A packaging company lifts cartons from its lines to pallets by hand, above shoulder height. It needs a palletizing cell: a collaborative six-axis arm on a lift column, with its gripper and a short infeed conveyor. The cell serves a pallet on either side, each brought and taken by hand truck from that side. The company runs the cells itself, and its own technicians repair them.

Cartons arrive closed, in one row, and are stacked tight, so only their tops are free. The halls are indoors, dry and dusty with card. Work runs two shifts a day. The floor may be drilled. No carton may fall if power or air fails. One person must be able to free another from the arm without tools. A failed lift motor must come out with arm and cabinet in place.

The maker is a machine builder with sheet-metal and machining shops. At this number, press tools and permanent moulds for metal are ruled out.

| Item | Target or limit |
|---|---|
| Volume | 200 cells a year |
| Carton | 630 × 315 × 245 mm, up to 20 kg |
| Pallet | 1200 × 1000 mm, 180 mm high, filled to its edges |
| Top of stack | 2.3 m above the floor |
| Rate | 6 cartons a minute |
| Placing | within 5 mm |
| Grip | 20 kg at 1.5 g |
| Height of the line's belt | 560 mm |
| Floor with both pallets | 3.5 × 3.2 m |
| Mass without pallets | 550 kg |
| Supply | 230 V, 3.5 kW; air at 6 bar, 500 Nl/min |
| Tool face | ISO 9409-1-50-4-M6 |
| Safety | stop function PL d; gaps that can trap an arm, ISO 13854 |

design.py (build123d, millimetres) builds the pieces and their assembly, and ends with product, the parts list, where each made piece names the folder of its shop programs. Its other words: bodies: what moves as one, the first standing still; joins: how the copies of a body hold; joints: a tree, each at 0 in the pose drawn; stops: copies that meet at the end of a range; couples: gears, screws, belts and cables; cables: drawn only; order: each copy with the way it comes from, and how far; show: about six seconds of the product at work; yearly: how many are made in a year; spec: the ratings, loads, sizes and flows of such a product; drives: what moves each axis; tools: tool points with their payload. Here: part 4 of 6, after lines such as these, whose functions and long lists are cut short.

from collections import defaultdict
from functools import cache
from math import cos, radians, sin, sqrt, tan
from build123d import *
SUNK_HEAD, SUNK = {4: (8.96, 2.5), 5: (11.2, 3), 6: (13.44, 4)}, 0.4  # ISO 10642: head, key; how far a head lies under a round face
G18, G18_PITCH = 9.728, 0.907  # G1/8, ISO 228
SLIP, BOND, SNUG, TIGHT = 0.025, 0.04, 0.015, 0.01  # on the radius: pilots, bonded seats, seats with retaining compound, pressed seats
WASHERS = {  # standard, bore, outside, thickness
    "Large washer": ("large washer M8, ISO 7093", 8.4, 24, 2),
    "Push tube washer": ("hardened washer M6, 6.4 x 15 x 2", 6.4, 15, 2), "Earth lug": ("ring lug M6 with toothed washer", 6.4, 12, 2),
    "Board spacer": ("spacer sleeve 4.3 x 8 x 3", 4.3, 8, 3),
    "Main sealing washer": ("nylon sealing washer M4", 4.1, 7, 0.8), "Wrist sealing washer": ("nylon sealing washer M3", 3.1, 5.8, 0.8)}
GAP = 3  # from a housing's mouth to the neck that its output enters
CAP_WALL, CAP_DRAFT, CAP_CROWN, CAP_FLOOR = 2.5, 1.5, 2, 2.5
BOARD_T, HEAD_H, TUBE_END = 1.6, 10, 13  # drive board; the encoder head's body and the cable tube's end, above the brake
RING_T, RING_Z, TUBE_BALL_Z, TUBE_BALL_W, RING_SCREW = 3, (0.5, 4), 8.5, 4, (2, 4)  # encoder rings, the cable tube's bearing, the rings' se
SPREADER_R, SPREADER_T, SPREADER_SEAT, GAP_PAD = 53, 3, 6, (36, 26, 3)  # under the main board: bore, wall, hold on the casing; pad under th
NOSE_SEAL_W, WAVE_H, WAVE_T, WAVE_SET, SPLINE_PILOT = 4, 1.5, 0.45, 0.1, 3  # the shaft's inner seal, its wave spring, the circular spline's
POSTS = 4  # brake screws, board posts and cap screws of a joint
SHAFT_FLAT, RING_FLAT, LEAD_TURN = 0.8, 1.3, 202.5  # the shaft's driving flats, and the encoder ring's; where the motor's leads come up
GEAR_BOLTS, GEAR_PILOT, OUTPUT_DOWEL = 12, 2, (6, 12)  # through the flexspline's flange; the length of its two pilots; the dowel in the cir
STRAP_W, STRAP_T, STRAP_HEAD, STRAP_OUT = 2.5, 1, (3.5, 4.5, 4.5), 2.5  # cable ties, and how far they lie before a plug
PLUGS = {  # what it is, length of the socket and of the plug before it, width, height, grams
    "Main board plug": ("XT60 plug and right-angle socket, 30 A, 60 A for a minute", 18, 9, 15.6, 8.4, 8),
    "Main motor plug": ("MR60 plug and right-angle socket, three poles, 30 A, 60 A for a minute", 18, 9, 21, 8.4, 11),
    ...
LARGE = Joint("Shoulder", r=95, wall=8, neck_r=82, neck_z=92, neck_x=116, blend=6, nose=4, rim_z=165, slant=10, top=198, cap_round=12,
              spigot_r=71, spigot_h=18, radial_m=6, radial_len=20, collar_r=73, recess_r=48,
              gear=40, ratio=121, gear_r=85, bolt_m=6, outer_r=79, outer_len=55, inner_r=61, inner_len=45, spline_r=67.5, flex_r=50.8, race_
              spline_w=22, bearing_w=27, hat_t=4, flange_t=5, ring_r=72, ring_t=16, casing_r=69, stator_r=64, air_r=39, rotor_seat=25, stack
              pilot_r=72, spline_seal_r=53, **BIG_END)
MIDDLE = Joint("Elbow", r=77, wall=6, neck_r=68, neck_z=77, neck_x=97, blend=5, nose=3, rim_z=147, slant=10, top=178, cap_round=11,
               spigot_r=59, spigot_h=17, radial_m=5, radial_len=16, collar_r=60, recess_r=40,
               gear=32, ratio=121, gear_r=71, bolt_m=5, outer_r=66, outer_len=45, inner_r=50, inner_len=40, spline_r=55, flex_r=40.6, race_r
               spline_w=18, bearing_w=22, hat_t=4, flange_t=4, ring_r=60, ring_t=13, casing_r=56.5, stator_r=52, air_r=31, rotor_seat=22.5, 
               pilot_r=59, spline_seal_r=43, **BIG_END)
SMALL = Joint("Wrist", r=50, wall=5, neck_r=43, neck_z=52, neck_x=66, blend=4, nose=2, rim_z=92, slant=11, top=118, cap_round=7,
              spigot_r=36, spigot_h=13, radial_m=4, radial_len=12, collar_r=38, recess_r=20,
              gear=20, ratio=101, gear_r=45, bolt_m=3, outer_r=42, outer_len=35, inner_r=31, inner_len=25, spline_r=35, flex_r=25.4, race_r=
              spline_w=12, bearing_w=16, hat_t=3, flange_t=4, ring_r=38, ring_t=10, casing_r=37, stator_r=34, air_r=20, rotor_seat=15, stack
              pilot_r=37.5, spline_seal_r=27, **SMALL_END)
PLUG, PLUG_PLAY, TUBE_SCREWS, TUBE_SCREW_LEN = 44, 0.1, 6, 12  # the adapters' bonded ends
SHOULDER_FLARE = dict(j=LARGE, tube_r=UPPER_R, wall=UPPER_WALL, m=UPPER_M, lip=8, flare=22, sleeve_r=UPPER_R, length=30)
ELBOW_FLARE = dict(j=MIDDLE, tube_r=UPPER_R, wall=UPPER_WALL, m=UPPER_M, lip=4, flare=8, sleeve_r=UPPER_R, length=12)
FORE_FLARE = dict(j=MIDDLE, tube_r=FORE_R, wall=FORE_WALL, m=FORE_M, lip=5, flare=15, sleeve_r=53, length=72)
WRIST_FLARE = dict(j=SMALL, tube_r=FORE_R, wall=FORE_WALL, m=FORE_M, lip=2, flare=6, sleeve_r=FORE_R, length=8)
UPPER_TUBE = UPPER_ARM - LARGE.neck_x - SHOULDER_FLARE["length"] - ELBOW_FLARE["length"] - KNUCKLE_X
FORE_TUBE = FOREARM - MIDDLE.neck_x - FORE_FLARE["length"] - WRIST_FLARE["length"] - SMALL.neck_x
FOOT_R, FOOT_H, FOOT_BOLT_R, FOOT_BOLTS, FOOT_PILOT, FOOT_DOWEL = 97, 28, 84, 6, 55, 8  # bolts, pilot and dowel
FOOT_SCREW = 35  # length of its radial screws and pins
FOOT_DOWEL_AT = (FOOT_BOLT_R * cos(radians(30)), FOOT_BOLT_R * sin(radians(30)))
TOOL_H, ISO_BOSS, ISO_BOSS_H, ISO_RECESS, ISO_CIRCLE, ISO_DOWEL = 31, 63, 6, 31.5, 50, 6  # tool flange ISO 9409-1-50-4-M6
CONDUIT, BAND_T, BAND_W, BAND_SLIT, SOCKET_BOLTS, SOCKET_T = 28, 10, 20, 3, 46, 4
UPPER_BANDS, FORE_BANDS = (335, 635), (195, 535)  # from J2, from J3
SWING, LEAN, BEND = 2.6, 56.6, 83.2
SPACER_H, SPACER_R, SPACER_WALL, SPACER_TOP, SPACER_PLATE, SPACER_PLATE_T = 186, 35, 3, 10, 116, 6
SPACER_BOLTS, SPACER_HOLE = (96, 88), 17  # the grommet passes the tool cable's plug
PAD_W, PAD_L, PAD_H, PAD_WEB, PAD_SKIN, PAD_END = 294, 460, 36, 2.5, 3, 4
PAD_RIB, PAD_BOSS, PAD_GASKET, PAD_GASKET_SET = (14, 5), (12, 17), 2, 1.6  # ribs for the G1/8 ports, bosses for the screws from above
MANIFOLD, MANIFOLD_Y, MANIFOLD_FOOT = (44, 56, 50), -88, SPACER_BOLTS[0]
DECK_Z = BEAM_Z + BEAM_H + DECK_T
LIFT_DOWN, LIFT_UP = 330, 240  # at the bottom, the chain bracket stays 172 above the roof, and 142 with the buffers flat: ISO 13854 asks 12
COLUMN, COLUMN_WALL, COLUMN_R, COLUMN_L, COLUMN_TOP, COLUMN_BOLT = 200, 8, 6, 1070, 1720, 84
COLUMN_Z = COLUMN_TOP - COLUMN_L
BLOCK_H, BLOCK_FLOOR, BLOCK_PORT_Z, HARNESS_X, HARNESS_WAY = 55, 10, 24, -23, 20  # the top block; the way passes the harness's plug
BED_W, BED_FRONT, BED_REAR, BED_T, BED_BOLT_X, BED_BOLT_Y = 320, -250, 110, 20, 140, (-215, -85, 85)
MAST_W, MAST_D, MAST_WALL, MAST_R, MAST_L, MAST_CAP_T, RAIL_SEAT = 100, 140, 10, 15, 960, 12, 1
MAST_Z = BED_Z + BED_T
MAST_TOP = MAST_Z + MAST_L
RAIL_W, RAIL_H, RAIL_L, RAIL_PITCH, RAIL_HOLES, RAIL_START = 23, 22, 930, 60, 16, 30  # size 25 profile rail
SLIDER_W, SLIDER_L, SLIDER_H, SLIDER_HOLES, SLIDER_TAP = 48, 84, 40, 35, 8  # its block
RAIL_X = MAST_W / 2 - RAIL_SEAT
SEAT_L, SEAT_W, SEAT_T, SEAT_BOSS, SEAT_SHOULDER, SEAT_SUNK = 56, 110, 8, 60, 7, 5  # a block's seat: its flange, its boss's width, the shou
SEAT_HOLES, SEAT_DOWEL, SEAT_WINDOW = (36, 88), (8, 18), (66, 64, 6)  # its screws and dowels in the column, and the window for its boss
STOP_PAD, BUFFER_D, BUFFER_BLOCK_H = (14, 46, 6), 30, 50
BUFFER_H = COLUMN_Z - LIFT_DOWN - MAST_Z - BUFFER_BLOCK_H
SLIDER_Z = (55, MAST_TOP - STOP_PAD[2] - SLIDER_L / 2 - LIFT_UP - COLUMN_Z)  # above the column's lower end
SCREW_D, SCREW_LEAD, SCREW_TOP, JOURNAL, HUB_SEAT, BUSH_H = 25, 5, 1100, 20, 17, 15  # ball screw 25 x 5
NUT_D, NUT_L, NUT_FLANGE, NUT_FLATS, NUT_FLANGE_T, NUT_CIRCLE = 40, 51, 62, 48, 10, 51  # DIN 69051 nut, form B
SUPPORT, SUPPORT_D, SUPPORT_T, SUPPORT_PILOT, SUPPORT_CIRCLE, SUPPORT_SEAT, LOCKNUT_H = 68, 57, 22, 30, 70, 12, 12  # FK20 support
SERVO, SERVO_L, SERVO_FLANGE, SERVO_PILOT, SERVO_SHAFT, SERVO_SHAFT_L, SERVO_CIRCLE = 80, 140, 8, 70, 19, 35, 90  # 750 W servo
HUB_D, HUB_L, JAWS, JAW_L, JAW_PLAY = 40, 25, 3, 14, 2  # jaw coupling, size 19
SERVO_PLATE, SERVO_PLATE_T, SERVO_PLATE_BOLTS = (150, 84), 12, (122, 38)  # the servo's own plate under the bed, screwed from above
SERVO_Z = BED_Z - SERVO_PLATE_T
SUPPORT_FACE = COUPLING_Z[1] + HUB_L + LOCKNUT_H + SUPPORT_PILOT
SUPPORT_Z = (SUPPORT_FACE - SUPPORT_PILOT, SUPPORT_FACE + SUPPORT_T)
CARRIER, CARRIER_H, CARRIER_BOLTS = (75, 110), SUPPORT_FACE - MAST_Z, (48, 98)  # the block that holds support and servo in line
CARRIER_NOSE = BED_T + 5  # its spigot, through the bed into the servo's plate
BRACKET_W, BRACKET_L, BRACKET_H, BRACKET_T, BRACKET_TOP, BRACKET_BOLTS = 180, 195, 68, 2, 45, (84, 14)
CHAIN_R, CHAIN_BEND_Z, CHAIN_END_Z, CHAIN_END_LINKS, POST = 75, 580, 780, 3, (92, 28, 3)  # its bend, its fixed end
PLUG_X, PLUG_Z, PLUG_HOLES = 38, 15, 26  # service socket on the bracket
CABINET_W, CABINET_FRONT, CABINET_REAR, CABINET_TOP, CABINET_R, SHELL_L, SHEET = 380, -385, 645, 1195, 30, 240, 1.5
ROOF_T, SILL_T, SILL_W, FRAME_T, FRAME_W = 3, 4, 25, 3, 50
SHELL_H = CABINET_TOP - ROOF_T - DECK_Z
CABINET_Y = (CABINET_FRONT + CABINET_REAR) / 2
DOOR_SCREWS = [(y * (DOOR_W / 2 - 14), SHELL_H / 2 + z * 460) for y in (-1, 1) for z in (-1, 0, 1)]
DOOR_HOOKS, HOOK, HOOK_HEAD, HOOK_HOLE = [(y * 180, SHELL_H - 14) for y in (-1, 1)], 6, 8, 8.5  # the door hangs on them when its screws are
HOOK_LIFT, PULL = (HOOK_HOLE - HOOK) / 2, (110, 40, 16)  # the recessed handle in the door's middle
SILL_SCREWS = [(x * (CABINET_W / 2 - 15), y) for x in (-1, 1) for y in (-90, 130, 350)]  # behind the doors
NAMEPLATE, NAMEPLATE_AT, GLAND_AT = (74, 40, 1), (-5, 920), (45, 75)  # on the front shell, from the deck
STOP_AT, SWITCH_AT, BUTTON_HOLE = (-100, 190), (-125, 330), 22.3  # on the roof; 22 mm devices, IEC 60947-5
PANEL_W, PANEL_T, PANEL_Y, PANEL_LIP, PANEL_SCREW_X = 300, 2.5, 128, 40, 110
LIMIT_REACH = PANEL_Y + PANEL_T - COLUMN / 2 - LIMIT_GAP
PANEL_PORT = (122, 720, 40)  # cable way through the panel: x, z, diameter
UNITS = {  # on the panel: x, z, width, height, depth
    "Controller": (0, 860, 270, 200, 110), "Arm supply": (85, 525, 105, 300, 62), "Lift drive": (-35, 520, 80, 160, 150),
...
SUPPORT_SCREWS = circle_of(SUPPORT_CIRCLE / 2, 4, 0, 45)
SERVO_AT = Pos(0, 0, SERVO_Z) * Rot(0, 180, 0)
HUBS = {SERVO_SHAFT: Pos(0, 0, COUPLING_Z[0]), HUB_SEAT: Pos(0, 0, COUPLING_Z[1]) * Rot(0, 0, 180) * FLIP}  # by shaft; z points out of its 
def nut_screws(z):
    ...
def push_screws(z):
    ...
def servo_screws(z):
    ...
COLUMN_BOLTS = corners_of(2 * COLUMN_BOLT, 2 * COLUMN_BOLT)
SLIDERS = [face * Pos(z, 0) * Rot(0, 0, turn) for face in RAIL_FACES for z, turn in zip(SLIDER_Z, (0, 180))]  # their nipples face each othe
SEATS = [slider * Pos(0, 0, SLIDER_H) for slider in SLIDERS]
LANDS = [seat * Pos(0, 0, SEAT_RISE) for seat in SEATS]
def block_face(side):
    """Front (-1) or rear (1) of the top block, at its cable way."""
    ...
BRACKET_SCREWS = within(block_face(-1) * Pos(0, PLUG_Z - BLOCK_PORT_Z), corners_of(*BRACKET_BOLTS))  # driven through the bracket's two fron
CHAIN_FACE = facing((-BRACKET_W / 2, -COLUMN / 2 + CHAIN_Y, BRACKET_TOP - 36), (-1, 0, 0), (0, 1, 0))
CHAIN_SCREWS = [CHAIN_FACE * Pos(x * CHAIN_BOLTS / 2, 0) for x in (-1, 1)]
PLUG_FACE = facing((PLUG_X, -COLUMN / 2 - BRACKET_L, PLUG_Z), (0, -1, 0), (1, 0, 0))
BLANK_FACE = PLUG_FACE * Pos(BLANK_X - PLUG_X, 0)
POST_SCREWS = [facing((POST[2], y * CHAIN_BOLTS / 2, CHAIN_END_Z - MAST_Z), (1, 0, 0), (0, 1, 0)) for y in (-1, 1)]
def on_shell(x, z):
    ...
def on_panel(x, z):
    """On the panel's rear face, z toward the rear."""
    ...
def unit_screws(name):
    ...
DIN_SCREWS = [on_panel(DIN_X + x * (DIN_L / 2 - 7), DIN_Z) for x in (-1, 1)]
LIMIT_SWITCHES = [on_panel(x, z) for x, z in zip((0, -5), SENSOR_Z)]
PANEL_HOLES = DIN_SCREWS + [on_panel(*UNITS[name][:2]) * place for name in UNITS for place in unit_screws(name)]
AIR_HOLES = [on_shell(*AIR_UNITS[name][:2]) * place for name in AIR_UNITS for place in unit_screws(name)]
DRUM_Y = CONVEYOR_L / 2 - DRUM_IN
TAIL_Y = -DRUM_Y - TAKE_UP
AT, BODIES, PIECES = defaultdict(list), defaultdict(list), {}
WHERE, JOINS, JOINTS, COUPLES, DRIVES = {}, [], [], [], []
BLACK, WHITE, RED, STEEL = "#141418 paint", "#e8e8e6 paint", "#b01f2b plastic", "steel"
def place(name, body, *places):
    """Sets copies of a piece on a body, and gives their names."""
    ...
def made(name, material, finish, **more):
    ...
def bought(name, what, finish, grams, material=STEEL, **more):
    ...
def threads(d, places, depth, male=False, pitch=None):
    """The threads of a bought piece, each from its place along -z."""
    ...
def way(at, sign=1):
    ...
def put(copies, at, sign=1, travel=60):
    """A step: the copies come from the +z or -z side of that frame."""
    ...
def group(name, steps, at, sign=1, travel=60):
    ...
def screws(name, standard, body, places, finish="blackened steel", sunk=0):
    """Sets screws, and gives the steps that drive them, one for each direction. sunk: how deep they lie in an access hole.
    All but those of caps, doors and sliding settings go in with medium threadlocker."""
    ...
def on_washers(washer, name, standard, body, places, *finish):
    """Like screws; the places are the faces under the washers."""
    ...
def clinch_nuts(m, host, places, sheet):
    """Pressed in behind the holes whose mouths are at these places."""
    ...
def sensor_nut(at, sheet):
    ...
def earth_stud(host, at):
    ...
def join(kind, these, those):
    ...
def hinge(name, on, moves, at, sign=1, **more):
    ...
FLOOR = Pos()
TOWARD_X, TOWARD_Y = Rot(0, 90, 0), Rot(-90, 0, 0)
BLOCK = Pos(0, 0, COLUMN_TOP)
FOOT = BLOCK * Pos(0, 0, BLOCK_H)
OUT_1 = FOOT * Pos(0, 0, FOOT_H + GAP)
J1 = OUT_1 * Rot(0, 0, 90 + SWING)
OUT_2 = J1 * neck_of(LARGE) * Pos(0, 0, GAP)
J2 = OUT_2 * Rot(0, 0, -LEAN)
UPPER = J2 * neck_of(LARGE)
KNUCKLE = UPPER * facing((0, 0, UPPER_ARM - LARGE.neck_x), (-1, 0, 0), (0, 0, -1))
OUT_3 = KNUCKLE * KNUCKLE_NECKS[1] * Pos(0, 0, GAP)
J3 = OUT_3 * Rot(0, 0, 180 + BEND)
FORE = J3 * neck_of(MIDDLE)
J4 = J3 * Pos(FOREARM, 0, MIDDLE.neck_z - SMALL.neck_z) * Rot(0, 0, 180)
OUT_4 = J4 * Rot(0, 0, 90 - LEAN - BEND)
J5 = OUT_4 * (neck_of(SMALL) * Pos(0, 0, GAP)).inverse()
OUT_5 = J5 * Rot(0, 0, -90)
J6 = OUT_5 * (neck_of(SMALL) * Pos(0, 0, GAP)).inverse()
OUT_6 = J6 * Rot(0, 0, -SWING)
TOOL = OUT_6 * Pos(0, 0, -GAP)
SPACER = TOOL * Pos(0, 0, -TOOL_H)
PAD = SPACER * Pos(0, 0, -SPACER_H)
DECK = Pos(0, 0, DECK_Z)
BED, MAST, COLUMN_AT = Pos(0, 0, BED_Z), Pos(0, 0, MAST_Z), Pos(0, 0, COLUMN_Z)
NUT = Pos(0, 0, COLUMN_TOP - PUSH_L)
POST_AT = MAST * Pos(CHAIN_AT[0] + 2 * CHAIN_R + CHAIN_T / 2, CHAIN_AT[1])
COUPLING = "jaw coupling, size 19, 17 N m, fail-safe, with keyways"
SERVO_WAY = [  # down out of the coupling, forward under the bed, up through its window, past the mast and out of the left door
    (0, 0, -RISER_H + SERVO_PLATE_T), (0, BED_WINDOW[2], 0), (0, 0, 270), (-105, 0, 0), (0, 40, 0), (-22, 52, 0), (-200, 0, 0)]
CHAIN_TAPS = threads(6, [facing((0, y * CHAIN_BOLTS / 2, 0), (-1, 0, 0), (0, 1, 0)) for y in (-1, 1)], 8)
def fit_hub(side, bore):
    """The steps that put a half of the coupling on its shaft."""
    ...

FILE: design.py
def fit_lift():
    bed = place(made("Mast bed", "mild steel S235", BLACK), "frame", BED)
    risers = place(made("Bed riser", "mild steel S235", BLACK), "frame", *[DECK * Pos(x * BED_BOLT_X, 0) for x in (-1, 1)])
    mast = place(made("Mast", "mild steel S235", BLACK), "frame", MAST)
    post = place(made("Chain post", "mild steel S235", BLACK), "frame", POST_AT)
    join("weld", mast + post + risers, bed)  # MAG fillets, in short runs; the guide blocks stay 85 above them
    guide = "linear guide, size 25, rail 930 with two blocks"
    rails = place(bought("Guide rail", guide, STEEL, 2990), "frame", *within(MAST, RAIL_FACES))
    sliders = place(bought("Guide block", guide, STEEL, 510, threads=threads(6, corners_of(SLIDER_HOLES, SLIDER_HOLES, SLIDER_H), SLIDER_TAP)), "column",
                    *within(COLUMN_AT, SLIDERS))
    steps = [{"put": bed}, put(risers, FLOOR, -1), put(mast + post, FLOOR), *[put([rail], WHERE[rail]) for rail in rails]]
    steps += screws("Rail screw", "ISO4762 M6x20", "frame", [MAST * face * at * Pos(0, 0, RAIL_H - 9) for face in RAIL_FACES for at in RAIL_SCREWS])
    steps += [put(sliders[::2], FLOOR, 1, 500), put(sliders[1::2], FLOOR, 1, 300)]

    unit = f"ball screw {SCREW_D} x {SCREW_LEAD}, C7, with flanged nut and grease nipple"
    ends = threads(JOURNAL, [Pos(0, 0, SUPPORT_Z[0])], LOCKNUT_H, True, 1) + threads(8, [Pos(0, 0, SCREW_TOP)], 13)
    screw = place(bought("Ball screw", unit, STEEL, 2850, threads=ends), "screw", FLOOR)
    nut = place(bought("Ball nut", unit, STEEL, 380), "column", NUT)
    unit = "screw support FK20 with paired angular-contact bearings 7204"
    support = place(bought("Screw support", unit, "blackened steel", 800), "frame", FLOOR)
    carrier = place(made("Support carrier", "aluminium 6061-T6", "aluminium"), "frame", MAST)
    core = place(bought("Support inner rings", unit, STEEL, 190), "screw", FLOOR)
    locknut = place(bought("Locknut", "precision locknut M20 x 1", "blackened steel", 55, threads=threads(JOURNAL, [FLOOR], LOCKNUT_H, pitch=1)), "screw",
                    Pos(0, 0, SUPPORT_Z[0]))
    bush = place(made("Guide bush", "acetal (POM)", "white plastic"), "screw", Pos(0, 0, SCREW_TOP - BUSH_H))
    push = place(made("Push tube", "aluminium 6061-T6", "aluminium"), "column", NUT)
    spindle = [{"put": screw + nut}, put(bush, FLOOR), *on_washers("Large washer", "Bush screw", "ISO4762 M8x12", "screw", [Pos(0, 0, SCREW_TOP)])]
    spindle.append(put(push, FLOOR, 1, 340))
    spindle += screws("Nut screw", "ISO4762 M6x25", "column", within(NUT, flipped(nut_screws(-NUT_FLANGE_T))))
    spindle += [put(support + core, FLOOR, -1, 110), put(locknut, FLOOR, -1), *fit_hub("Screw", HUB_SEAT), put(carrier, FLOOR, -1, CARRIER_H + CARRIER_NOSE)]
    spindle += screws("Support screw", "ISO4762 M6x25", "frame", within(Pos(0, 0, SUPPORT_FACE + SUPPORT_SEAT), SUPPORT_SCREWS))
    steps += group("spindle", spindle, FLOOR, 1, MAST_L + 50) + screws("Carrier screw", "ISO4762 M6x35", "frame", within(BED, flipped(corners_of(*CARRIER_BOLTS))))

    cap = place(made("Mast cap", "mild steel S235", "zinc steel"), "frame", Pos(0, 0, MAST_TOP))
    pads = place(bought("Stop pad", "polyurethane stop pad 46 x 14 x 6, self-adhesive", "black rubber", 5, "TPU"), "frame",
                 *[Pos(x * (RAIL_X + SLIDER_H - 9), 0, MAST_TOP) for x in (-1, 1)])
    buffers = place(bought("Buffer", f"rubber buffer {BUFFER_D} x {BUFFER_H}, M8", "black rubber", 45, "rubber", threads=threads(8, [FLOOR], 16, True)), "frame",
                    *within(MAST * Pos(0, 0, BUFFER_BLOCK_H), BUFFERS))
    blocks = place(made("Buffer block", "mild steel S235", "zinc steel"), "frame", *within(MAST, BUFFERS))
    join("glue", pads, cap)
    steps += group("mast cap", [{"put": cap}, put(pads, FLOOR, -1)], FLOOR, 1, 560)
    steps += screws("Mast cap screw", "ISO4762 M5x20", "frame", within(Pos(0, 0, MAST_TOP + MAST_CAP_T), MAST_CAP_SCREWS)) + [put(blocks, FLOOR, 1, 25)]
    steps += screws("Buffer block screw", "ISO4762 M8x35", "frame", within(BED, flipped(BUFFERS))) + [put(buffers, FLOOR, 1, 25)]

    anchor = place(bought("Chain fixed end", "end bracket and first links of the energy chain", "#2a2a2e plastic", 160, "PA6-GF30", threads=CHAIN_TAPS), "frame",
                   POST_AT * Pos(0, 0, CHAIN_END_Z - MAST_Z) * Rot(0, 0, 180))
    steps += [put(anchor, TOWARD_Y, -1, 100), *screws("Chain screw", "ISO7380 M6x10", "frame", within(POST_AT, POST_SCREWS), "zinc steel")]

    steps.append(put(place(made("Column", "aluminium 6063-T6", "#18181c paint"), "column", COLUMN_AT), FLOOR, 1, COLUMN_L + 20))
    PIECES["Guide seat dowel"] = {"bought": "ISO2338 {}x{}".format(*SEAT_DOWEL)}
    backs = within(COLUMN_AT, [land * Pos(0, 0, SEAT_T) for land in LANDS])
    for seat, back in zip(place(made("Guide seat", "aluminium 6061-T6", "aluminium"), "column", *within(COLUMN_AT, SEATS)), backs):
        dowels = place("Guide seat dowel", "column", *within(back, seat_dowels(-SEAT_DOWEL[1])))
        join("press", dowels, [seat])
        steps += group(seat, [{"put": [seat]}, put(dowels, back)], back)
    steps += screws("Guide seat screw", "ISO7380 M6x20", "column", [back * at for back in backs for at in corners_of(*SEAT_HOLES)])
    steps += screws("Guide block screw", "ISO4762 M6x20", "column", [back * at for back in backs for at in corners_of(SLIDER_HOLES, SLIDER_HOLES, -SEAT_SUNK)])

    JOINTS.append({"name": "lift", "type": "slide", "on": "frame", "moves": "column", "at": [0, 0, COLUMN_Z + sum(SLIDER_Z) / 2], "axis": [0, 0, 1],
                   "range": [-LIFT_DOWN, LIFT_UP]})
    hinge("lift screw", "frame", "screw", Pos(0, 0, sum(SUPPORT_Z) / 2))
    COUPLES.append({"follows": "lift screw", "drive": "lift", "ratio": -360 / SCREW_LEAD, "between": screw + nut, "unit": True})
    return group("lift", steps, FLOOR, 1, 80) + screws("Bed screw", "ISO4762 M10x90", "frame", within(MAST, BED_BOLTS))


def fit_servo():
    """Servo, plate, hub and spider go in and come out as one, through the left door of the installed cell.
    For that the column stands at its top, on a bar of 16 through the grease ports of column and mast, and two long screws let the plate down.
    The plate's own screws stand beside the rails, and take a quarter inch bit socket on an extension."""
    unit = "AC servo motor 750 W, 2.39 N m, 3000 rpm, with 3.2 N m holding brake and absolute encoder"
    servo = place(bought("Lift servo", unit, "black paint", 2700, "aluminium"), "frame", SERVO_AT)
    shaft = place(bought("Lift servo shaft", unit, STEEL, 800), "screw", SERVO_AT)
    plate = place(made("Servo plate", "mild steel S235", "zinc steel"), "frame", Pos(0, 0, SERVO_Z))
    spider = place(bought("Coupling spider", f"spider of a {COUPLING}", "#b8452a plastic", 8, "TPU"), "screw", HUBS[SERVO_SHAFT] * Rot(0, 0, 90 / JAWS))
    steps = [{"put": servo + shaft}, *fit_hub("Servo", SERVO_SHAFT), put(spider, FLOOR), put(plate, FLOOR)]
    steps += screws("Servo screw", "ISO4762 M6x16", "frame", within(SERVO_AT, servo_screws(SERVO_FLANGE)))
    # 2.39 N m on a lead of 5, at 90%, and 2400 rpm. Column, arm and load, 1200 N, turn the servo back with 0.86 N m: its brake holds 3.7 times that.
    DRIVES.append({"joint": "lift", "by": servo + shaft, "rated": 2700, "peak": 8100, "speed": 200, "brake": True})
    steps = [{"group": "lift drive", "steps": steps}, {"put": ["@lift drive"], "path": SERVO_WAY}]
    over = BUFFER_BLOCK_H + BUFFER_H  # the plate's screws come in over the buffers
    return steps + [step for at in within(MAST, corners_of(*SERVO_PLATE_BOLTS)) for step in screws("Servo plate screw", "ISO4762 M6x30", "frame", [at], sunk=over)]


def fit_conduit_socket(body, at):
    socket = place(bought("Conduit socket", "flanged socket for corrugated conduit 28", "black plastic", 25, "PA6"), body, at)
    return [put(socket, at), *screws("Conduit socket screw", "ISO4762 M4x12", body, within(at, socket_screws(SOCKET_T)))]


def fit_grommet(name, hole, wall, body, at):
    return put(place(bought(name, f"rubber grommet for a hole of {hole} in {wall:g} wall", "black rubber", hole // 5, "rubber EPDM"), body, at), at, 1, 20)


def fit_column_head():
    block = place(made("Top block", "aluminium 6061-T6", "#d8d9db paint"), "column", BLOCK)
    foot = place(made("Arm foot", "aluminium 6061-T6", "aluminium"), "column", FOOT)
    PIECES["Foot dowel"] = {"bought": "ISO2338 8x24"}
    dowel = place("Foot dowel", "column", FOOT * Pos(*FOOT_DOWEL_AT, -14))
    join("press", dowel, block)
    head = [{"put": block}, put(dowel, FLOOR), put(foot, FLOOR),
            *screws("Arm foot screw", "ISO4762 M10x65", "column", within(BLOCK, flipped(circle_of(FOOT_BOLT_R, FOOT_BOLTS, 11)))),
            *fit_conduit_socket("column", BLOCK * block_face(1))]
    steps = group("head", head, FLOOR) + screws("Top block screw", "ISO4762 M10x65", "column", within(FOOT * Pos(0, 0, -11), COLUMN_BOLTS))
    steps += on_washers("Push tube washer", "Push tube screw", "ISO4762 M6x25", "column", within(BLOCK, push_screws(BLOCK_FLOOR)))

    bracket = place(made("Chain bracket", "steel DC01", BLACK), "column", BLOCK)
    inside = PLUG_FACE * Pos(0, 0, -BRACKET_T)
    socket = place(bought("Service socket", "flanged circular socket, 7 poles, with cap", "black plastic", 30, "PA6",
                          threads=threads(3, corners_of(PLUG_HOLES, PLUG_HOLES), 6)), "column", BLOCK * inside)
    chain = place(bought("Energy chain", "energy chain 26 x 64 inside, R75, with end brackets", "#2a2a2e plastic", 950, "PA6-GF30",
                         threads=CHAIN_TAPS), "column", BLOCK * Pos(CHAIN_FACE.position) * Pos(BRACKET_T, 0))
    cover = place(bought("Blanking cover", "snap-in blanking cover for a cut-out of 39 x 26", "#cfd2cc plastic", 4, "PA6"), "column", BLOCK * BLANK_FACE)
    join("snap", cover, bracket)
    tray = [{"put": bracket}, put(chain, FLOOR, -1, 70), *screws("Chain screw", "ISO7380 M6x10", "column", within(BLOCK, CHAIN_SCREWS), "zinc steel")]
    steps += group("chain", tray, FLOOR, 1, 320)
    steps += screws("Bracket screw", "ISO4762 M6x12", "column", [BLOCK * at * Pos(0, 0, BRACKET_T) for at in BRACKET_SCREWS])
    steps += [{"put": socket, "path": [[0, 20, 0], [0, 0, -BRACKET_H]]}, put(cover, TOWARD_Y, -1, 20)]
    return steps + screws("Socket screw", "ISO4762 M3x8", "column", within(BLOCK * PLUG_FACE, corners_of(PLUG_HOLES, PLUG_HOLES)), "zinc steel")


# ---------------------------------------------------------------- cabinet
FRONT_SHELL, REAR_SHELL = DECK * Pos(0, CABINET_FRONT), DECK * Pos(0, CABINET_REAR) * Rot(0, 0, 180)
DOORS = [facing((x * (CABINET_W / 2 - SHEET), CABINET_Y, DECK_Z), (x, 0, 0), (0, x, 0)) for x in (-1, 1)]
ROOF = Pos(0, 0, CABINET_TOP)
PANEL_EARTH, SHELL_EARTH = DECK * on_panel(-125, 520), REAR_SHELL * on_shell(135, 460) * Pos(0, 0, -SHEET) * FLIP
DOOR_EARTHS = [door * Pos(side * 130, 640) * FLIP for door, side in zip(DOORS, (-1, 1))]
RATINGS = {
    "Controller": ("robot controller with safety I/O, 24 V 60 W", "#30343a paint", 3800),
    "Arm supply": ("power supply 230 V to 48 V 3000 W, 62 A, with its own fan and brake chopper", "aluminium", 3900),
    "Lift drive": ("servo drive 230 V 750 W, with safe torque off and brake output", "#3a3d44 plastic", 1300),
    "Ejector": ("multi-stage vacuum ejector with four cartridges, 1400 Nl/min free flow and 200 at -0.42 bar, on 420 Nl/min of air, "
                "with 24 V valves (suction normally open, blow-off), vacuum check valve, filter and silencer", "#9aa0a6 plastic", 1200),
    "Air service unit": ("filter and pressure regulator G3/8, 6 bar, with gauge, lockable shut-off, pressure switch and non-return valve", "#9aa0a6 plastic", 560),
    "Earth bar": ("earth terminal bar, eight ways", "brass", 140),
    "Arm breaker": ("hydraulic-magnetic DC circuit breaker, one pole, 48 V 30 A, long delay", "#d9d9d4 plastic", 120),
    "Breaker": ("circuit breaker, two poles, 230 V 16 A", "#d9d9d4 plastic", 220),
    "Contactor": ("contactor 25 A, three poles with protective separation, 24 V coil with diode, mirror contact", "#50545a plastic", 350),
    "Safety relay": ("two-channel safety relay 24 V, PL d, two instant and six delayed contacts", "#e0b818 plastic", 380),
    "Fuse block": ("fuse terminal block for a top-hat rail, 24 V: one feed of 20 A and four ways with hinged holders, three fuses of 2 A and one of 6.3 A time-lag",
                   "#70757c plastic", 80),
    "Conveyor terminal block": ("terminal block for a top-hat rail, nine ways on three levels, 2.5 mm2, 20 A", "#70757c plastic", 55),
    "Release supply": ("DC converter 24 V to 48 V, limited to 1 A, for a top-hat rail", "#3a3d44 plastic", 240),
    "Logic supply": ("power supply 230 V to 24 V 480 W, on its mounting plate", "aluminium", 1600)}
DEVICES = {  # places, wall, what, finish, head, depth behind the wall
    "Stop button": ([ROOF * Pos(*STOP_AT)], ROOF_T, "emergency stop button, 22 mm, two break contacts", "#8c1a16 plastic", (40, 22), 45),
    "Main switch": ([ROOF * Pos(*SWITCH_AT)], ROOF_T, "main switch 230 V 25 A, two poles, 22 mm mounting", "black plastic", (60, 12), 50),
    "Lamp button": ([REAR_SHELL * on_shell(x, BUTTON_Z) for x in BUTTON_X[:3]], SHEET, "push button with three-colour lamp, 22 mm, 24 V", "#2f8f4a plastic",
                    (24, 6), 40),
    "Release button": ([REAR_SHELL * on_shell(x, BUTTON_Z) for x in BUTTON_X[3:]], SHEET, "hold-to-run push button, 22 mm, two changeover contacts, 3 A",
                       "#e0b818 plastic", (24, 6), 40),
    "Power inlet": ([REAR_SHELL * on_shell(INLET_X, INLET_Z)], SHEET, "mains inlet 230 V 20 A with earth, 22 mm mounting", "#27508f plastic", (28, 20), 25)}


def make_device(name):
    """A 22 mm device; a ring nut holds it behind the wall."""
    _, wall, _, _, (head, height), behind = DEVICES[name]
    with BuildPart() as device:
        revolve(profile((0, -wall - behind), (11, -wall - behind, 1), (11, 0), (15, 0), (15, 4), (head / 2, 4 + height / 4, 0.5),
                        (head / 2, 4 + height, height / 4), (0, 4 + height)), Axis.Z)
    return device.part


def fit_panel():
    panel = place(made("Electrical panel", "galvanised steel DX51D", "zinc steel"), "frame", DECK)
    holes = within(DECK, PANEL_HOLES) + within(DECK * Pos(0, 0, SHELL_H), PANEL_SCREWS)
    steps, bolts = [{"put": panel}, *clinch_nuts(5, panel[0], holes, PANEL_T), earth_stud(panel[0], PANEL_EARTH)], []
    for name, (x, z, *_) in UNITS.items():
        steps.append(put(place(bought(name, *RATINGS[name], "aluminium"), "frame", DECK * on_panel(x, z)), TOWARD_Y))
        bolts += within(DECK * on_panel(x, z) * Pos(0, 0, 2), unit_screws(name))
    rail = place(bought("Top hat rail", f"top-hat rail 35 x 7.5, {DIN_L} long", "zinc steel", 80), "frame", DECK * on_panel(DIN_X, DIN_Z))
    steps.append(put(rail, TOWARD_Y))
    steps += screws("Panel unit screw", "ISO7380 M5x8", "frame", bolts + [DECK * at * Pos(0, 0, 1) for at in DIN_SCREWS], "zinc steel")
    for name, (xs, *_) in DIN_UNITS.items():
        for unit in place(bought(name, *RATINGS[name], "PA6"), "frame", *[DECK * on_panel(x, DIN_Z) for x in xs]):
            steps.append(put([unit], TOWARD_Y))
            join("snap", [unit], rail)  # by its own spring clip
    steps.append(fit_grommet("Panel grommet", PANEL_PORT[2], PANEL_T, "frame", DECK * on_panel(*PANEL_PORT[:2])))
    sense = bought("Limit switch", "inductive proximity switch M12 x 1, 24 V, 4 mm on all metals", "nickel", 30, "brass",
                   threads=threads(12, [FLOOR], LIMIT_REACH, True, 1))
    steps.append(put(place(sense, "frame", *within(DECK, LIMIT_SWITCHES)), TOWARD_Y))
    steps += [sensor_nut(at, PANEL_T) for at in within(DECK, LIMIT_SWITCHES)]
    steps = group("panel", steps, TOWARD_Y, 1, 40) + screws("Panel screw", "ISO4762 M6x12", "frame", within(DECK * Pos(0, 0, PANEL_T), PANEL_SCREWS))
    receivers = place(bought("Air receiver", "air receiver 7 litres, 10 bar, with foot and drain", "aluminium", 3400, "aluminium"), "frame", *within(DECK, RECEIVERS))
    return steps + [put(receivers, FLOOR), *screws("Panel screw", "ISO4762 M6x12", "frame", within(DECK * Pos(0, 0, 4), RECEIVER_HOLES))]


def fit_cabinet():
    sill = place(made("Cabinet sill", "steel DC01", WHITE), "frame", DECK)
    front = place(made("Front shell", "steel DC01", WHITE), "frame", FRONT_SHELL)
    rear = place(made("Rear shell", "steel DC01", WHITE), "frame", REAR_SHELL)
    frames = place(made("Door frame", "steel DC01", WHITE), "frame", *DOORS)
    roof = place(made("Cabinet roof", "steel DC01", WHITE), "frame", ROOF * Pos(0, 0, -ROOF_T))
    wiper = place(made("Column wiper", "rubber EPDM", "black rubber"), "frame", ROOF * Pos(0, 0, -ROOF_T))
    plate = place(made("Nameplate", "aluminium 5052-H32", "#a9abad paint"), "frame", FRONT_SHELL * on_shell(*NAMEPLATE_AT))
    for these, those in ((front + rear, sill), (frames, front), (frames, rear), (front + rear, roof)):
        join("weld", these, those)  # TIG stitches, dressed flush
    join("glue", wiper + plate, roof + front)
    back = [{"put": rear}, earth_stud(rear[0], SHELL_EARTH), *clinch_nuts(5, rear[0], within(REAR_SHELL, AIR_HOLES), SHEET)]
    steps = [{"put": sill}, put(front, TOWARD_Y, -1), *group(rear[0], back, TOWARD_Y)]
    for frame, door in zip(frames, DOORS):
        steps += group(frame, [{"put": [frame]}, *clinch_nuts(5, frame, [door * Pos(*at) for at in DOOR_SCREWS], FRAME_T)], FLOOR, 1, SHELL_H + 10)
    steps += [put(roof, FLOOR), put(wiper, FLOOR, -1), put(plate, TOWARD_Y, -1)]
    nut = bought("Ring nut", "ring nut M22 x 1", "black plastic", 3, "PA6", threads=threads(22, [FLOOR], 5, pitch=1))
    for name, (places, wall, what, finish, *_) in DEVICES.items():
        devices = place(bought(name, what, finish, 60, "PA6", threads=threads(22, [FLOOR], 20, True, 1)), "frame", *places)
        steps += [put(devices, places[0]), put(place(nut, "frame", *[at * Pos(0, 0, -wall) for at in places]), places[0], -1, 45)]
    gland, at = bought("Cable gland", "cable gland M16 x 1.5", "black plastic", 10, "PA6",
                       threads=threads(16, [FLOOR], 8, True, 1.5)), FRONT_SHELL * on_shell(*GLAND_AT)
    nut = bought("Gland nut", "locknut M16 x 1.5", "black plastic", 2, "PA6", threads=threads(16, [FLOOR], 5, pitch=1.5))
    steps += [put(place(gland, "frame", at), at), put(place(nut, "frame", at * Pos(0, 0, -SHEET)), at, -1, 20)]
    for name, what, z, grams in (("Touch panel", "touch panel, 10 inch, 24 V 12 W", SCREEN_Z, 1100),
                                 ("Filter fan", "filter fan 24 V 14 W, 180 m3/h, for a cut-out of 177", FAN_Z, 700)):
        unit = place(bought(name, what, "#26282c plastic", grams, "ABS"), "frame", REAR_SHELL * on_shell(0, z))
        steps.append(put(unit, TOWARD_Y, 1, 70))
        join("snap", unit, rear)
    steps = group("cabinet", steps, FLOOR, 1, COLUMN_TOP - DECK_Z + 20)
    steps += screws("Sill screw", "ISO4762 M6x12", "frame", [Pos(*at, DECK_Z + SILL_T) for at in SILL_SCREWS])
    steps.append(fit_grommet("Shell grommet", AIR_PORT[2], SHEET, "frame", REAR_SHELL * on_shell(*AIR_PORT[:2])))
    steps += [put(place(bought(name, *RATINGS[name], "aluminium"), "frame", REAR_SHELL * on_shell(x, z)), TOWARD_Y) for name, (x, z, *_) in AIR_UNITS.items()]
    steps += screws("Panel unit screw", "ISO7380 M5x8", "frame", [REAR_SHELL * at * Pos(0, 0, 2) for at in AIR_HOLES], "zinc steel")
    return steps + screws("Cabinet screw", "ISO7380 M5x8", "frame", within(ROOF, PANEL_SCREWS), "zinc steel")


def fit_doors():
    doors = place(made("Service door", "steel DC01", WHITE), "frame", *DOORS)
    steps = []
    for door, earth in zip(doors, DOOR_EARTHS):
        at = WHERE[door]
        hooks = place(bought("Door hook", "headed weld pin 6, head 8", WHITE, 2), "frame", *[at * Pos(y, z - HOOK_LIFT) * FLIP for y, z in DOOR_HOOKS])
        pull = place(bought("Door pull", "snap-in recessed handle for a cut-out of 104 x 34", "#d9d9d4 plastic", 18, "ABS"), "frame", at * Pos(0, SHELL_H / 2, SHEET))
        join("weld", hooks, [door])
        join("snap", pull, [door])
        steps += [{"group": door, "steps": [{"put": [door]}, earth_stud(door, earth), put(hooks, at, -1, 20), put(pull, at, 1, 30)]},
                  {"put": ["@" + door], "path": [[0, 0, HOOK_LIFT], way(at, 60)]}]
    return steps + screws("Cabinet screw", "ISO7380 M5x8", "frame", [door * Pos(*at, SHEET) for door in DOORS for at in DOOR_SCREWS], "zinc steel")


# ---------------------------------------------------------------- arm
# Rated torque is the gear's limit on the cycle's cubic mean, and peak its repeated peak. Through the gears at 75% the motors give 726, 345 and 64 N m for good,
# and the peaks at 30, 21 and 10 A. J1 and J2 give full torque to 89 degrees a second, J3 to 112, and reach top speed on a weakened field.
# Stretched level with 20 kg on top of the gripper, J2 holds 690 N m and J3 290: more than rated, and less than peak and than the motors' lasting torque.
# Over a palletizing cycle, laden one way, the cubic means are 574 and 237. With 20 kg the controller keeps the gripper upright, and the joints under their peaks.
# Driven back through the gears at 70%, these loads and the wrist's put 4.0, 1.7 and 0.33 N m on brakes of 8, 4 and 1.
# A brake that falls in at speed puts 1380 N m at most on a shoulder gear, 690 on the elbow's and 144 on a wrist's, which bear 1530, 890 and 190 for a moment.
# The gears' screws are class 12.9, tightened to 640 MPa. At a friction of 0.15 the flexsplines' hold 1830, 1080 and 240 N m, and the outputs' 1410, 820 and 240;
# at J1 to J3 a dowel carries 520 and 420 N m more. Such a stop pushes the wave generator along with 690 N, which the snap ring, good for 3 kN, gives to the rear bearing.
# Five fits centre the wave generator in the circular spline: its seat, front bearing, the flexspline's two pilots and the spline's. Their plays add up to 0.03.
CATALOGUE = {  # motor; grams of stator, rotor, flexspline, circular spline, wave generator, outer and inner ring; rated and peak N m, degrees a second, brake N m
    LARGE: ("frameless torque motor 128 x 42, 48 V, 1.5 kW, 8 N m, 27 A, with thermistor", (2150, 640, 480, 900, 720, 1350, 1170), 580, 800, 148, 8),
    MIDDLE: ("frameless torque motor 104 x 32, 48 V, 900 W, 3.8 N m, 16 A, with thermistor", (1160, 280, 290, 480, 360, 830, 715), 280, 450, 148, 4),
    SMALL: ("frameless torque motor 68 x 14, 48 V, 280 W, 0.85 N m, 6 A, with thermistor", (270, 50, 80, 140, 90, 240, 208), 60, 105, 186, 1)}
CLOSING = []  # the cable anchors and the caps go on once the harness is threaded and plugged

def fit_joint(name, j, at, out, housed, driven, parent, span):
    """Builds one joint aside. at, housed: frame and body of its housing; out, driven: of its output."""
    motor, grams, rated, peak, speed, holding = CATALOGUE[j]
    size, end, rotor_body, big = j.name, j.end, name + " rotor", j is not SMALL
    gear = f"strain wave gear set, size {j.gear}, hat type, {j.ratio - 1}:1"
    roller = f"sealed crossed roller bearing for strain wave gear size {j.gear}, {2 * j.gear_r} across, with pilots for circular spline and flexspline"
    brake = f"spring-applied disc brake 24 V, {holding} N m, for over-excitation, with hub"
    ball, thin = f"ball bearing {j.ball}-2Z", f"ball bearing {j.tube_ball}-2Z"
    encoder = f"dual absolute magnetic encoder, 19 bit, bore {2 * j.hub_r}"
    spun = at * Rot(0, 0, 180)  # flats and set screws face the low side of the seam
    housing = place(made(f"{size} housing", "aluminium A356", BLACK), housed, at)
    casing = place(made(f"{size} motor casing", "aluminium 6061-T6", "aluminium"), housed, at)
    stator = place(bought(f"{size} stator", motor, "copper", grams[0]), housed, at)
    rotor = place(bought(f"{size} rotor", motor, "nickel", grams[1]), rotor_body, at)
    shaft = place(made(f"{size} motor shaft", "steel C45", STEEL), rotor_body, spun)
    plate = place(made(f"{size} adapter plate", "aluminium 6061-T6", "aluminium"), housed, at)
    seats = at * Pos(0, 0, j.rear_ball_z), at * Pos(0, 0, j.front_ball_z)
    outers = place(bought(f"{end} bearing outer ring", ball, STEEL, 19 if big else 14), housed, *seats)
    inners = place(bought(f"{end} bearing inner ring", ball, STEEL, 11 if big else 8), rotor_body, *seats)
    snap = place(bought(f"{end} snap ring", f"snap ring WR {2 * j.ball_r:g}, a clip without ears for a shaft", "blackened steel", 3 if big else 1, "spring steel",
                        flexible=True), rotor_body, at * Pos(0, 0, j.brake_z))
    lip = place(bought(f"{end} shaft seal", f"rotary shaft seal {2 * j.ball_r:g} x {2 * j.lip_R:g} x {j.lip_w}", "black rubber", 6, "rubber NBR"), housed,
                at * Pos(0, 0, j.boss_z))
    wave = place(bought(f"{end} wave spring", f"wave spring washer for a bore of {2 * j.ball_R:g}, {WAVE_T} thick, {j.waves} waves, free height 3", STEEL,
                        1.3 if big else 1, "spring steel", flexible=True), housed, seats[1])
    nose = place(bought(f"{end} nose seal", f"rotary shaft seal {2 * j.nose_r} x {2 * j.nose_R:g} x {NOSE_SEAL_W}, PTFE lip for an unhardened shaft", "black rubber", 2,
                        "rubber NBR"), driven, out * Pos(0, 0, j.seal_z))
    hat = place(bought(f"{size} flexspline", gear, STEEL, grams[2]), housed, at)
    spline = place(bought(f"{size} circular spline", gear, STEEL, grams[3]), driven, out)
    cam = place(bought(f"{size} wave generator", gear, STEEL, grams[4]), rotor_body, spun)
    outer = place(bought(f"{size} output bearing outer ring", roller, STEEL, grams[5]), housed, at)
    tapped = threads(j.bolt_m, flipped(output_bolts(j, j.bearing_z)), 2.5 * j.bolt_m)
    inner = place(bought(f"{size} output bearing inner ring", roller, STEEL, grams[6], threads=tapped), driven, out)
    seal = place(bought(f"{size} output seal", f"rotary shaft seal {2 * j.collar_r} x {2 * j.gear_r} x {j.seal_w}", "black rubber", j.gear, "rubber NBR"),
                 housed, at)
    flange = place(made(f"{size} output flange", "aluminium 7075-T6", "black anodised aluminium"), driven, out)
    tube = place(made(f"{size} cable tube", "aluminium 6061-T6", "aluminium"), driven, out)
    for use, radius in (("gear", j.gear_seal_r), ("spline", j.spline_seal_r)):  # NBR; the grease lies inside them, and all screw holes outside
        PIECES[f"{size} {use} O-ring"] = {"bought": f"ORING {2 * radius:g}x{j.cord:g}"}
    sunk = j.groove[1] / 2
    gear_rings = place(f"{size} gear O-ring", housed, at * Pos(0, 0, j.plate_z + sunk), at * Pos(0, 0, j.hat_z - sunk))
    spline_rings = place(f"{size} spline O-ring", driven, out * Pos(0, 0, j.bearing_z - sunk), out * Pos(0, 0, j.spline_z - sunk))
    PIECES["Output dowel"] = {"bought": "ISO2338 {}x{}".format(*OUTPUT_DOWEL)}
    dowels = place("Output dowel", driven, *within(out, output_dowels(j, j.spline_z - OUTPUT_DOWEL[1] / 2)))
    back, rings = at * Pos(0, 0, j.brake_z), at * Pos(0, 0, j.encoder_z)
    magnet = place(bought(f"{size} brake", brake, "blackened steel", 800 if big else 210, threads=threads(j.post_m, post_places(j, j.brake_h), 2.5 * j.post_m)),
                   housed, back)
    disc = place(bought(f"{size} brake disc", brake, STEEL, 110 if big else 30), rotor_body, spun * Pos(0, 0, j.brake_z))
    (m, length), turned = RING_SCREW, spun * Pos(0, 0, j.encoder_z)
    fast = place(bought(f"{end} motor encoder ring", encoder, "dark grey paint", 25 if big else 15, threads=threads(m, [ring_screw(j.hub_r + 10, 0)], 10 + RING_FLAT)),
                 rotor_body, turned)
    slow = place(bought(f"{end} output encoder ring", encoder, "dark grey paint", 15 if big else 10,
                        threads=threads(m, [ring_screw(j.hub_r + 3, 1)], j.hub_r + 3 - j.tube_r)), driven, turned)
    PIECES["Encoder set screw"] = {"bought": f"ISO4026 M{m}x{length}"}
    grubs = [place("Encoder set screw", body, turned * ring_screw(radius + length, k))
             for k, (body, radius) in enumerate(((rotor_body, j.hub_r - RING_FLAT), (driven, j.tube_r - TIGHT / 2)))]
    head = place(bought(f"{end} encoder head", encoder, "#1d4f8c plastic", 70 if big else 25, "PBT-GF30"), housed, rings)
    steady = place(bought(f"{end} tube bearing outer ring", thin, STEEL, 4 if big else 2), housed, rings * Pos(0, 0, TUBE_BALL_Z))
    sleeve = place(bought(f"{end} tube bearing inner ring", thin, STEEL, 3 if big else 1.5), driven, rings * Pos(0, 0, TUBE_BALL_Z))
    board = place(made(f"{end} drive board", "FR4", "green"), housed, at * Pos(0, 0, j.board_z))
    plugs = []
    for plug, spot in plug_places(j).values():
        what, *_, weight = PLUGS[plug]
        plugs += place(bought(plug, what, "#e8e4d8 plastic" if "JST" in what else "#e0b020 plastic", weight, "PA6"), housed, at * Pos(0, 0, j.post_z) * spot)
    ends = threads(j.post_m, [FLOOR], j.stud, True) + threads(j.post_m, [Pos(0, 0, j.post_h)], j.cap_screw - 1)
    posts = place(bought(f"{end} board post", f"spacer bolt M{j.post_m} x {j.post_h}, male and female", "brass", 10 if big else 3, "brass", threads=ends),
                  housed, *within(at, post_places(j, j.post_z)))
    anchor = place(made(f"{end} cable anchor", "PA12", "white plastic"), housed, at * Pos(0, 0, j.post_z))
    strap = lambda use: bought(f"{end} {use} tie", f"cable tie 100 x {STRAP_W}", "black plastic", 0.2, "PA6")
    horn_tie = place(strap("horn"), driven, out * Pos(0, 0, j.horn_tie_z))
    cores, signal = (at * Pos(0, 0, j.post_z) * spot * facing((0, 0, 0), (1, 0, 0), (0, 1, 0)) for spot, *_ in board_ties(j).values())
    ties = place(strap("signal"), housed, signal) + (place(strap("core"), housed, cores) if name != "J6" else [])  # only the signal cable goes on to the tool
    gasket = place(made(f"{size} cap gasket", "foam", "black rubber"), housed, at * rim_of(j).location)
    cap = place(made(f"{size} cap", "ABS", RED), housed, at)
    join("glue", stator + rotor + gasket, casing + shaft + housing)
    join("solder", plugs, board)
    join("glue", cam + tube, shaft + flange)  # retaining compound; the shaft's flat carries the torque
    join("press", steady + plate, head + casing)
    join("press", dowels, spline)
    join("snap", snap, shaft)
    join("tie", horn_tie + ties, tube + len(ties) * anchor)
    join("press", inners + lip + seal + nose, 2 * shaft + plate + housing + flange)  # the seals' rubber rims are 0.3 over their bores, and drawn as fitted

    reach = j.brake_z + 10
    steps = [{"put": housing}, *group(f"{name} casing", [{"put": casing}, put(stator, at, -1, reach)], at, -1, reach)]
    steps += group(f"{name} shaft", [{"put": shaft}, put(rotor, at, 1, reach), put(outers[1:] + inners[1:], at, -1, reach)], at, -1, j.board_z)
    steps += [put(outers[:1] + inners[:1], at, 1, 80), put(snap, at, 1, 80)]
    steps += [put(copies, at, -1, reach) for copies in (wave, plate, lip, gear_rings[:1], hat)]
    steps += group(f"{name} bearing", [{"put": outer + inner}, put(gear_rings[1:], at)], at, -1, reach)
    steps += [put(cam, at, -1), *group(f"{name} spline", [{"put": spline}, *[put([dowel], at, -1) for dowel in dowels], put(spline_rings[:1], at)], at, -1)]
    steps += screws(f"{size} gear screw", f"ISO4762 M{j.bolt_m}x{j.outer_len}", housed, within(at, flipped(gear_bolts(j, j.bearing_z + 1))))  # while the gear is turned
    steps.append(put(seal, at, -1))
    output = [{"put": flange}, put(nose + spline_rings[1:], at), put(tube, at, -1, j.top)]
    steps += group(f"{name} output", output, at, -1, j.top)
    steps += screws(f"{size} output screw", f"ISO4762 M{j.bolt_m}x{j.inner_len}", driven, within(out, flipped(output_bolts(j, output_bolt_z(j)))))
    steps += [put(magnet + disc, at, 1, 80), *screws(f"{end} brake screw", f"ISO4762 M{j.post_m}x{j.brake_screw}", housed,
                                                     within(back, circle_of(j.post_r, POSTS, brake_seat(j))))]
    for ring, grub in zip((fast, slow), grubs):
        steps += [put(ring, at), put(grub, WHERE[grub[0]], 1, 14)]
    steps += group(f"{name} encoder head", [{"put": head}, put(steady + sleeve, at)], at)
    if big:
        top = HEAD_H + SPREADER_T
        spreader = place(made("Heat spreader", "aluminium 6061-T6", "aluminium"), housed, rings)
        pad = place(bought("Gap pad", "thermal gap pad 36 x 26 x 3.5, 6 W/m K, self-adhesive", "#8fa3b8 rubber", 9, "silicone"), housed,
                    rings * Pos(0, j.bridge_y - 2, top))
        spacers = place(bought("Board spacer", WASHERS["Board spacer"][0], "brass", 1, "brass"), housed, *within(rings, post_places(j, top)))
        join("glue", pad, spreader)
        steps += [put(copies, at) for copies in (spreader, pad, spacers)]
    steps += group(f"{name} board", [{"put": board}, put(plugs, at)], at) + [put(posts, at), put(gasket, at), {"put": horn_tie, "in_place": "tied"}]
    CLOSING.extend([put(anchor, at), {"put": ties, "in_place": "tied"}, put(cap, at, 1, 70)])
    CLOSING.extend(on_washers(f"{end} sealing washer", f"{end} cap screw", f"ISO4762 M{j.post_m}x{j.cap_screw}", housed,
                              within(at, post_places(j, j.post_end + CAP_FLOOR))))

    hinge(name, parent, driven if parent == housed else housed, at * Pos(0, 0, j.bearing_z + j.bearing_w / 2), range=span)
    hinge(rotor_body, housed, rotor_body, at * Pos(0, 0, j.rear_ball_z + j.ball_w / 2))
    COUPLES.append({"follows": rotor_body, "drive": name, "ratio": j.ratio if parent == housed else -j.ratio, "between": cam + spline, "unit": True})
    DRIVES.append({"joint": name, "by": stator + rotor, "rated": rated, "peak": peak, "speed": speed, "brake": True})
    return steps


def neck_screws(j, face, body, neck, outside=None):
    """Pins and screws a spigot into the neck of that piece. Only the arm's foot is wider than the joint's neck."""
    name, length = ("Foot", FOOT_SCREW) if outside else (j.name, j.radial_len)
    pin = bought(f"{name} neck pin", f"coiled spring pin ISO 8748 {j.radial_m} x {length}", "blackened steel", round(0.0045 * j.radial_m ** 2 * length, 1))
    pins = place(pin, body, *within(face, radial_pins(j, (outside or j.neck_r) - SUNK)))
    join("press", pins, [neck])
    steps = [put([copy], WHERE[copy], 1, length + 10) for copy in pins]
    return steps + screws(f"{name} neck screw", f"ISO10642 M{j.radial_m}x{length}", body, neck_heads(j, face, outside or j.neck_r))


def band_places(link, start, distances, turn):
    return [link * Pos(0, 0, distance - start) * Rot(0, 0, turn) for distance in distances]


UPPER_BAND_AT = band_places(UPPER, LARGE.neck_x, UPPER_BANDS, 180)
FORE_BAND_AT = band_places(FORE, MIDDLE.neck_x, FORE_BANDS, 0)


def fit_link(name, body, root, tip, flares, length, bands):
    """A tube with its bands and two end adapters; root and tip are the faces of the necks that it enters."""
    radius, m = flares[0][1]["tube_r"], flares[0][1]["m"]
    at = root * Pos(0, 0, flares[0][1]["length"])
    tube = place(made(f"{name} tube", "aluminium 6061-T6", "aluminium"), body, at)
    rings = place(bought(f"{name} band", f"dress pack band for tube {2 * radius}, with conduit holder", "black plastic", 2 * radius, "PA6-GF30",
                         threads=threads(5, [band_screw(radius) * Pos(0, 0, -6 - BAND_SLIT)], 6)), body, *bands)
    ends = [place(made(title, "aluminium 6061-T6", "aluminium"), body, face)[0] for (title, _), face in zip(flares, (root, tip))]
    join("glue", ends, tube)
    join("clamp", rings, tube)
    sunk = within(at, tube_ends(radius, length))
    drive = lambda places: screws(f"{name} tube screw", f"ISO10642 M{m}x{TUBE_SCREW_LEN}", body, places, "stainless steel")
    steps = [{"put": tube}, put(ends[:1], root, -1), *drive(sunk[:TUBE_SCREWS]), *[put([ring], root, 1, length + BAND_W) for ring in rings],
             put(ends[1:], tip, -1), *drive(sunk[TUBE_SCREWS:])]
    return steps + screws("Band screw", "ISO4762 M5x16", body, [band * band_screw(radius) for band in bands])


def fit_arm():
    """The ranges are the joints' own. The controller also keeps the links from meeting, and J1 and J6 within the half turn that the conduit allows."""
    steps = group("J1", fit_joint("J1", LARGE, J1, OUT_1, "shoulder", "column", "column", [-360, 360]), J1)
    steps += neck_screws(LARGE, FOOT * Pos(0, 0, FOOT_H), "column", "Arm foot-1", FOOT_R)
    steps += group("J2", fit_joint("J2", LARGE, J2, OUT_2, "upper arm", "shoulder", "shoulder", [LEAN - 125, LEAN + 125]),
                   J2) + neck_screws(LARGE, J1 * neck_of(LARGE), "shoulder", "Shoulder housing-1")

    tip = KNUCKLE * KNUCKLE_NECKS[0]
    link = fit_link("Upper arm", "upper arm", UPPER, tip, (("Shoulder adapter", SHOULDER_FLARE), ("Elbow adapter", ELBOW_FLARE)), UPPER_TUBE, UPPER_BAND_AT)
    link += [put(place(made("Elbow knuckle", "aluminium A356", BLACK), "upper arm", KNUCKLE), UPPER)] + neck_screws(MIDDLE, tip, "upper arm", "Elbow knuckle-1")
    steps += group("upper arm", link, UPPER) + neck_screws(LARGE, UPPER, "upper arm", "Shoulder housing-2")
    steps += group("J3", fit_joint("J3", MIDDLE, J3, OUT_3, "forearm", "upper arm", "upper arm", [-160 - BEND, 160 - BEND]),
                   J3) + neck_screws(MIDDLE, OUT_3 * Pos(0, 0, -GAP), "upper arm", "Elbow knuckle-1")

    tip = J4 * neck_of(SMALL)
    link = fit_link("Forearm", "forearm", FORE, tip, (("Forearm adapter", FORE_FLARE), ("Wrist adapter", WRIST_FLARE)), FORE_TUBE, FORE_BAND_AT)
    steps += group("forearm", link, FORE) + neck_screws(MIDDLE, FORE, "forearm", "Elbow housing-1")
    tilt = LEAN + BEND - 90
    steps += group("J4", fit_joint("J4", SMALL, J4, OUT_4, "forearm", "wrist 1", "forearm", [tilt - 180, tilt + 180]), tip, -1) + neck_screws(SMALL, tip, "forearm", "Wrist housing-1")
    steps += group("J5", fit_joint("J5", SMALL, J5, OUT_5, "wrist 1", "wrist 2", "wrist 1", [-360, 360]), J4,
                   -1) + neck_screws(SMALL, J5 * neck_of(SMALL), "wrist 1", "Wrist housing-2")
    steps += group("J6", fit_joint("J6", SMALL, J6, OUT_6, "wrist 2", "tool", "wrist 2", [-360, 360]), J5, -1) + neck_screws(SMALL, J6 * neck_of(SMALL), "wrist 2", "Wrist housing-3")
    return steps + [put(place(made("Tool flange", "aluminium 6061-T6", "aluminium"), "tool", TOOL), FLOOR, -1)] + neck_screws(SMALL, TOOL, "tool", "Tool flange-1") + CLOSING


# ---------------------------------------------------------------- gripper
MANIFOLD_AT = PAD * Pos(0, MANIFOLD_Y)


def fit_gripper():
    head = place(made("Spacer head", "aluminium 6061-T6", "aluminium"), "tool", SPACER)
    tube = place(made("Spacer tube", "aluminium 6061-T6", "aluminium"), "tool", PAD * Pos(0, 0, SPACER_PLATE_T))
    plate = place(made("Spacer plate", "aluminium 6061-T6", "aluminium"), "tool", PAD)
    PIECES["Tool dowel"] = {"bought": "ISO2338 6x16"}
    dowel = place("Tool dowel", "tool", SPACER * Pos(ISO_CIRCLE / 2, 0, -9))
    join("weld", head + plate, tube)  # TIG
    join("press", dowel, head)
    steps = group("spacer", [{"put": tube}, put(head, FLOOR), put(plate, FLOOR, -1), put(dowel, FLOOR)], FLOOR, -1, 20)
    steps += screws("Tool screw", "ISO4762 M6x20", "tool", within(SPACER, flipped(iso_bolts(-SPACER_TOP))))
    steps.append(fit_grommet("Spacer grommet", SPACER_HOLE, SPACER_WALL + 1, "tool", PAD * Pos(0, 0, SPACER_PLATE_T) * SPACER_PORT))

    pad = place(made("Gripper body", "aluminium 6063-T6", "#c9ccd2 anodised aluminium"), "tool", PAD)
    faces = [PAD * facing((0, y * PAD_L / 2, -PAD_H / 2), (0, y, 0), (1, 0, 0)) for y in (-1, 1)]
    gaskets = place(made("Gripper gasket", "rubber EPDM", "black rubber"), "tool", *faces)
    ends = place(made("Gripper end plate", "aluminium 5052-H32", "#c9ccd2 anodised aluminium"), "tool", *[face * Pos(0, 0, PAD_GASKET_SET) for face in faces])
    unit = "bellows suction cup 47, 2.5 folds, on a G1/8 stem with sealing ring and shut-off valve"  # 102 N each for a bar of vacuum
    stems = place(bought("Cup stem", unit, "#3a1420 plastic", 12, "PA6", threads=threads(G18, [FLIP], 6, True, G18_PITCH)), "tool", *within(PAD, CUPS))
    cups = place(bought("Suction cup", unit, "#a3162f rubber", 16, "silicone"), "tool", *within(PAD, CUPS))
    fittings = place(bought("Push in fitting", "sealed push-in fitting G1/8 for tube 8", "nickel", 10, "brass", threads=threads(G18, [FLOOR], 6, True, G18_PITCH)),
                     "tool", *within(PAD, FEEDS))
    outlet = threads(4, within(MANIFOLD_SOCKET, socket_screws(0)), 10)
    manifold = place(bought("Vacuum manifold", "vacuum manifold for hose 18 and six tubes 8, with a 48 V vacuum sensor for CAN", "#b8bcc0 plastic",
                            170, "acetal (POM)", threads=outlet), "tool", MANIFOLD_AT)
    body = [{"put": pad}, *[put([copy], WHERE[copy]) for copy in gaskets + ends]]
    body += screws("Gripper end screw", "ISO4762 M4x16", "tool",
                   [PAD * at * Pos(0, 0, PAD_GASKET_SET + PAD_END) for y in (-1, 1) for at in pad_end_screws(y * PAD_L / 2)], "stainless steel")
    body += [put(stems + cups, FLOOR, -1, 15), put(fittings, FLOOR), put(manifold, FLOOR), *fit_conduit_socket("tool", MANIFOLD_AT * MANIFOLD_SOCKET)]
    body += screws("Gripper screw", "ISO4762 M6x16", "tool", within(PAD * Pos(0, 0, 6), MANIFOLD_BOLTS), "stainless steel")
    steps += group("gripper", body, FLOOR, -1, 110)
    return steps + screws("Gripper screw", "ISO4762 M6x16", "tool", within(PAD, corners_of(*SPACER_BOLTS, SPACER_PLATE_T)), "stainless steel")


# ---------------------------------------------------------------- conveyor and load
CONVEYOR = Pos(0, CONVEYOR_END - CONVEYOR_L / 2)
BOTH_SIDES = [CONVEYOR, CONVEYOR * Rot(0, 0, 180)]
DRUMS = [CONVEYOR * Pos(0, y, DRUM_Z) * TOWARD_X for y in (DRUM_Y, TAIL_Y)]
GUIDES = [CONVEYOR, CONVEYOR * Pos(0, 0, 2 * GUIDE_Z) * Rot(0, 180, 0)]
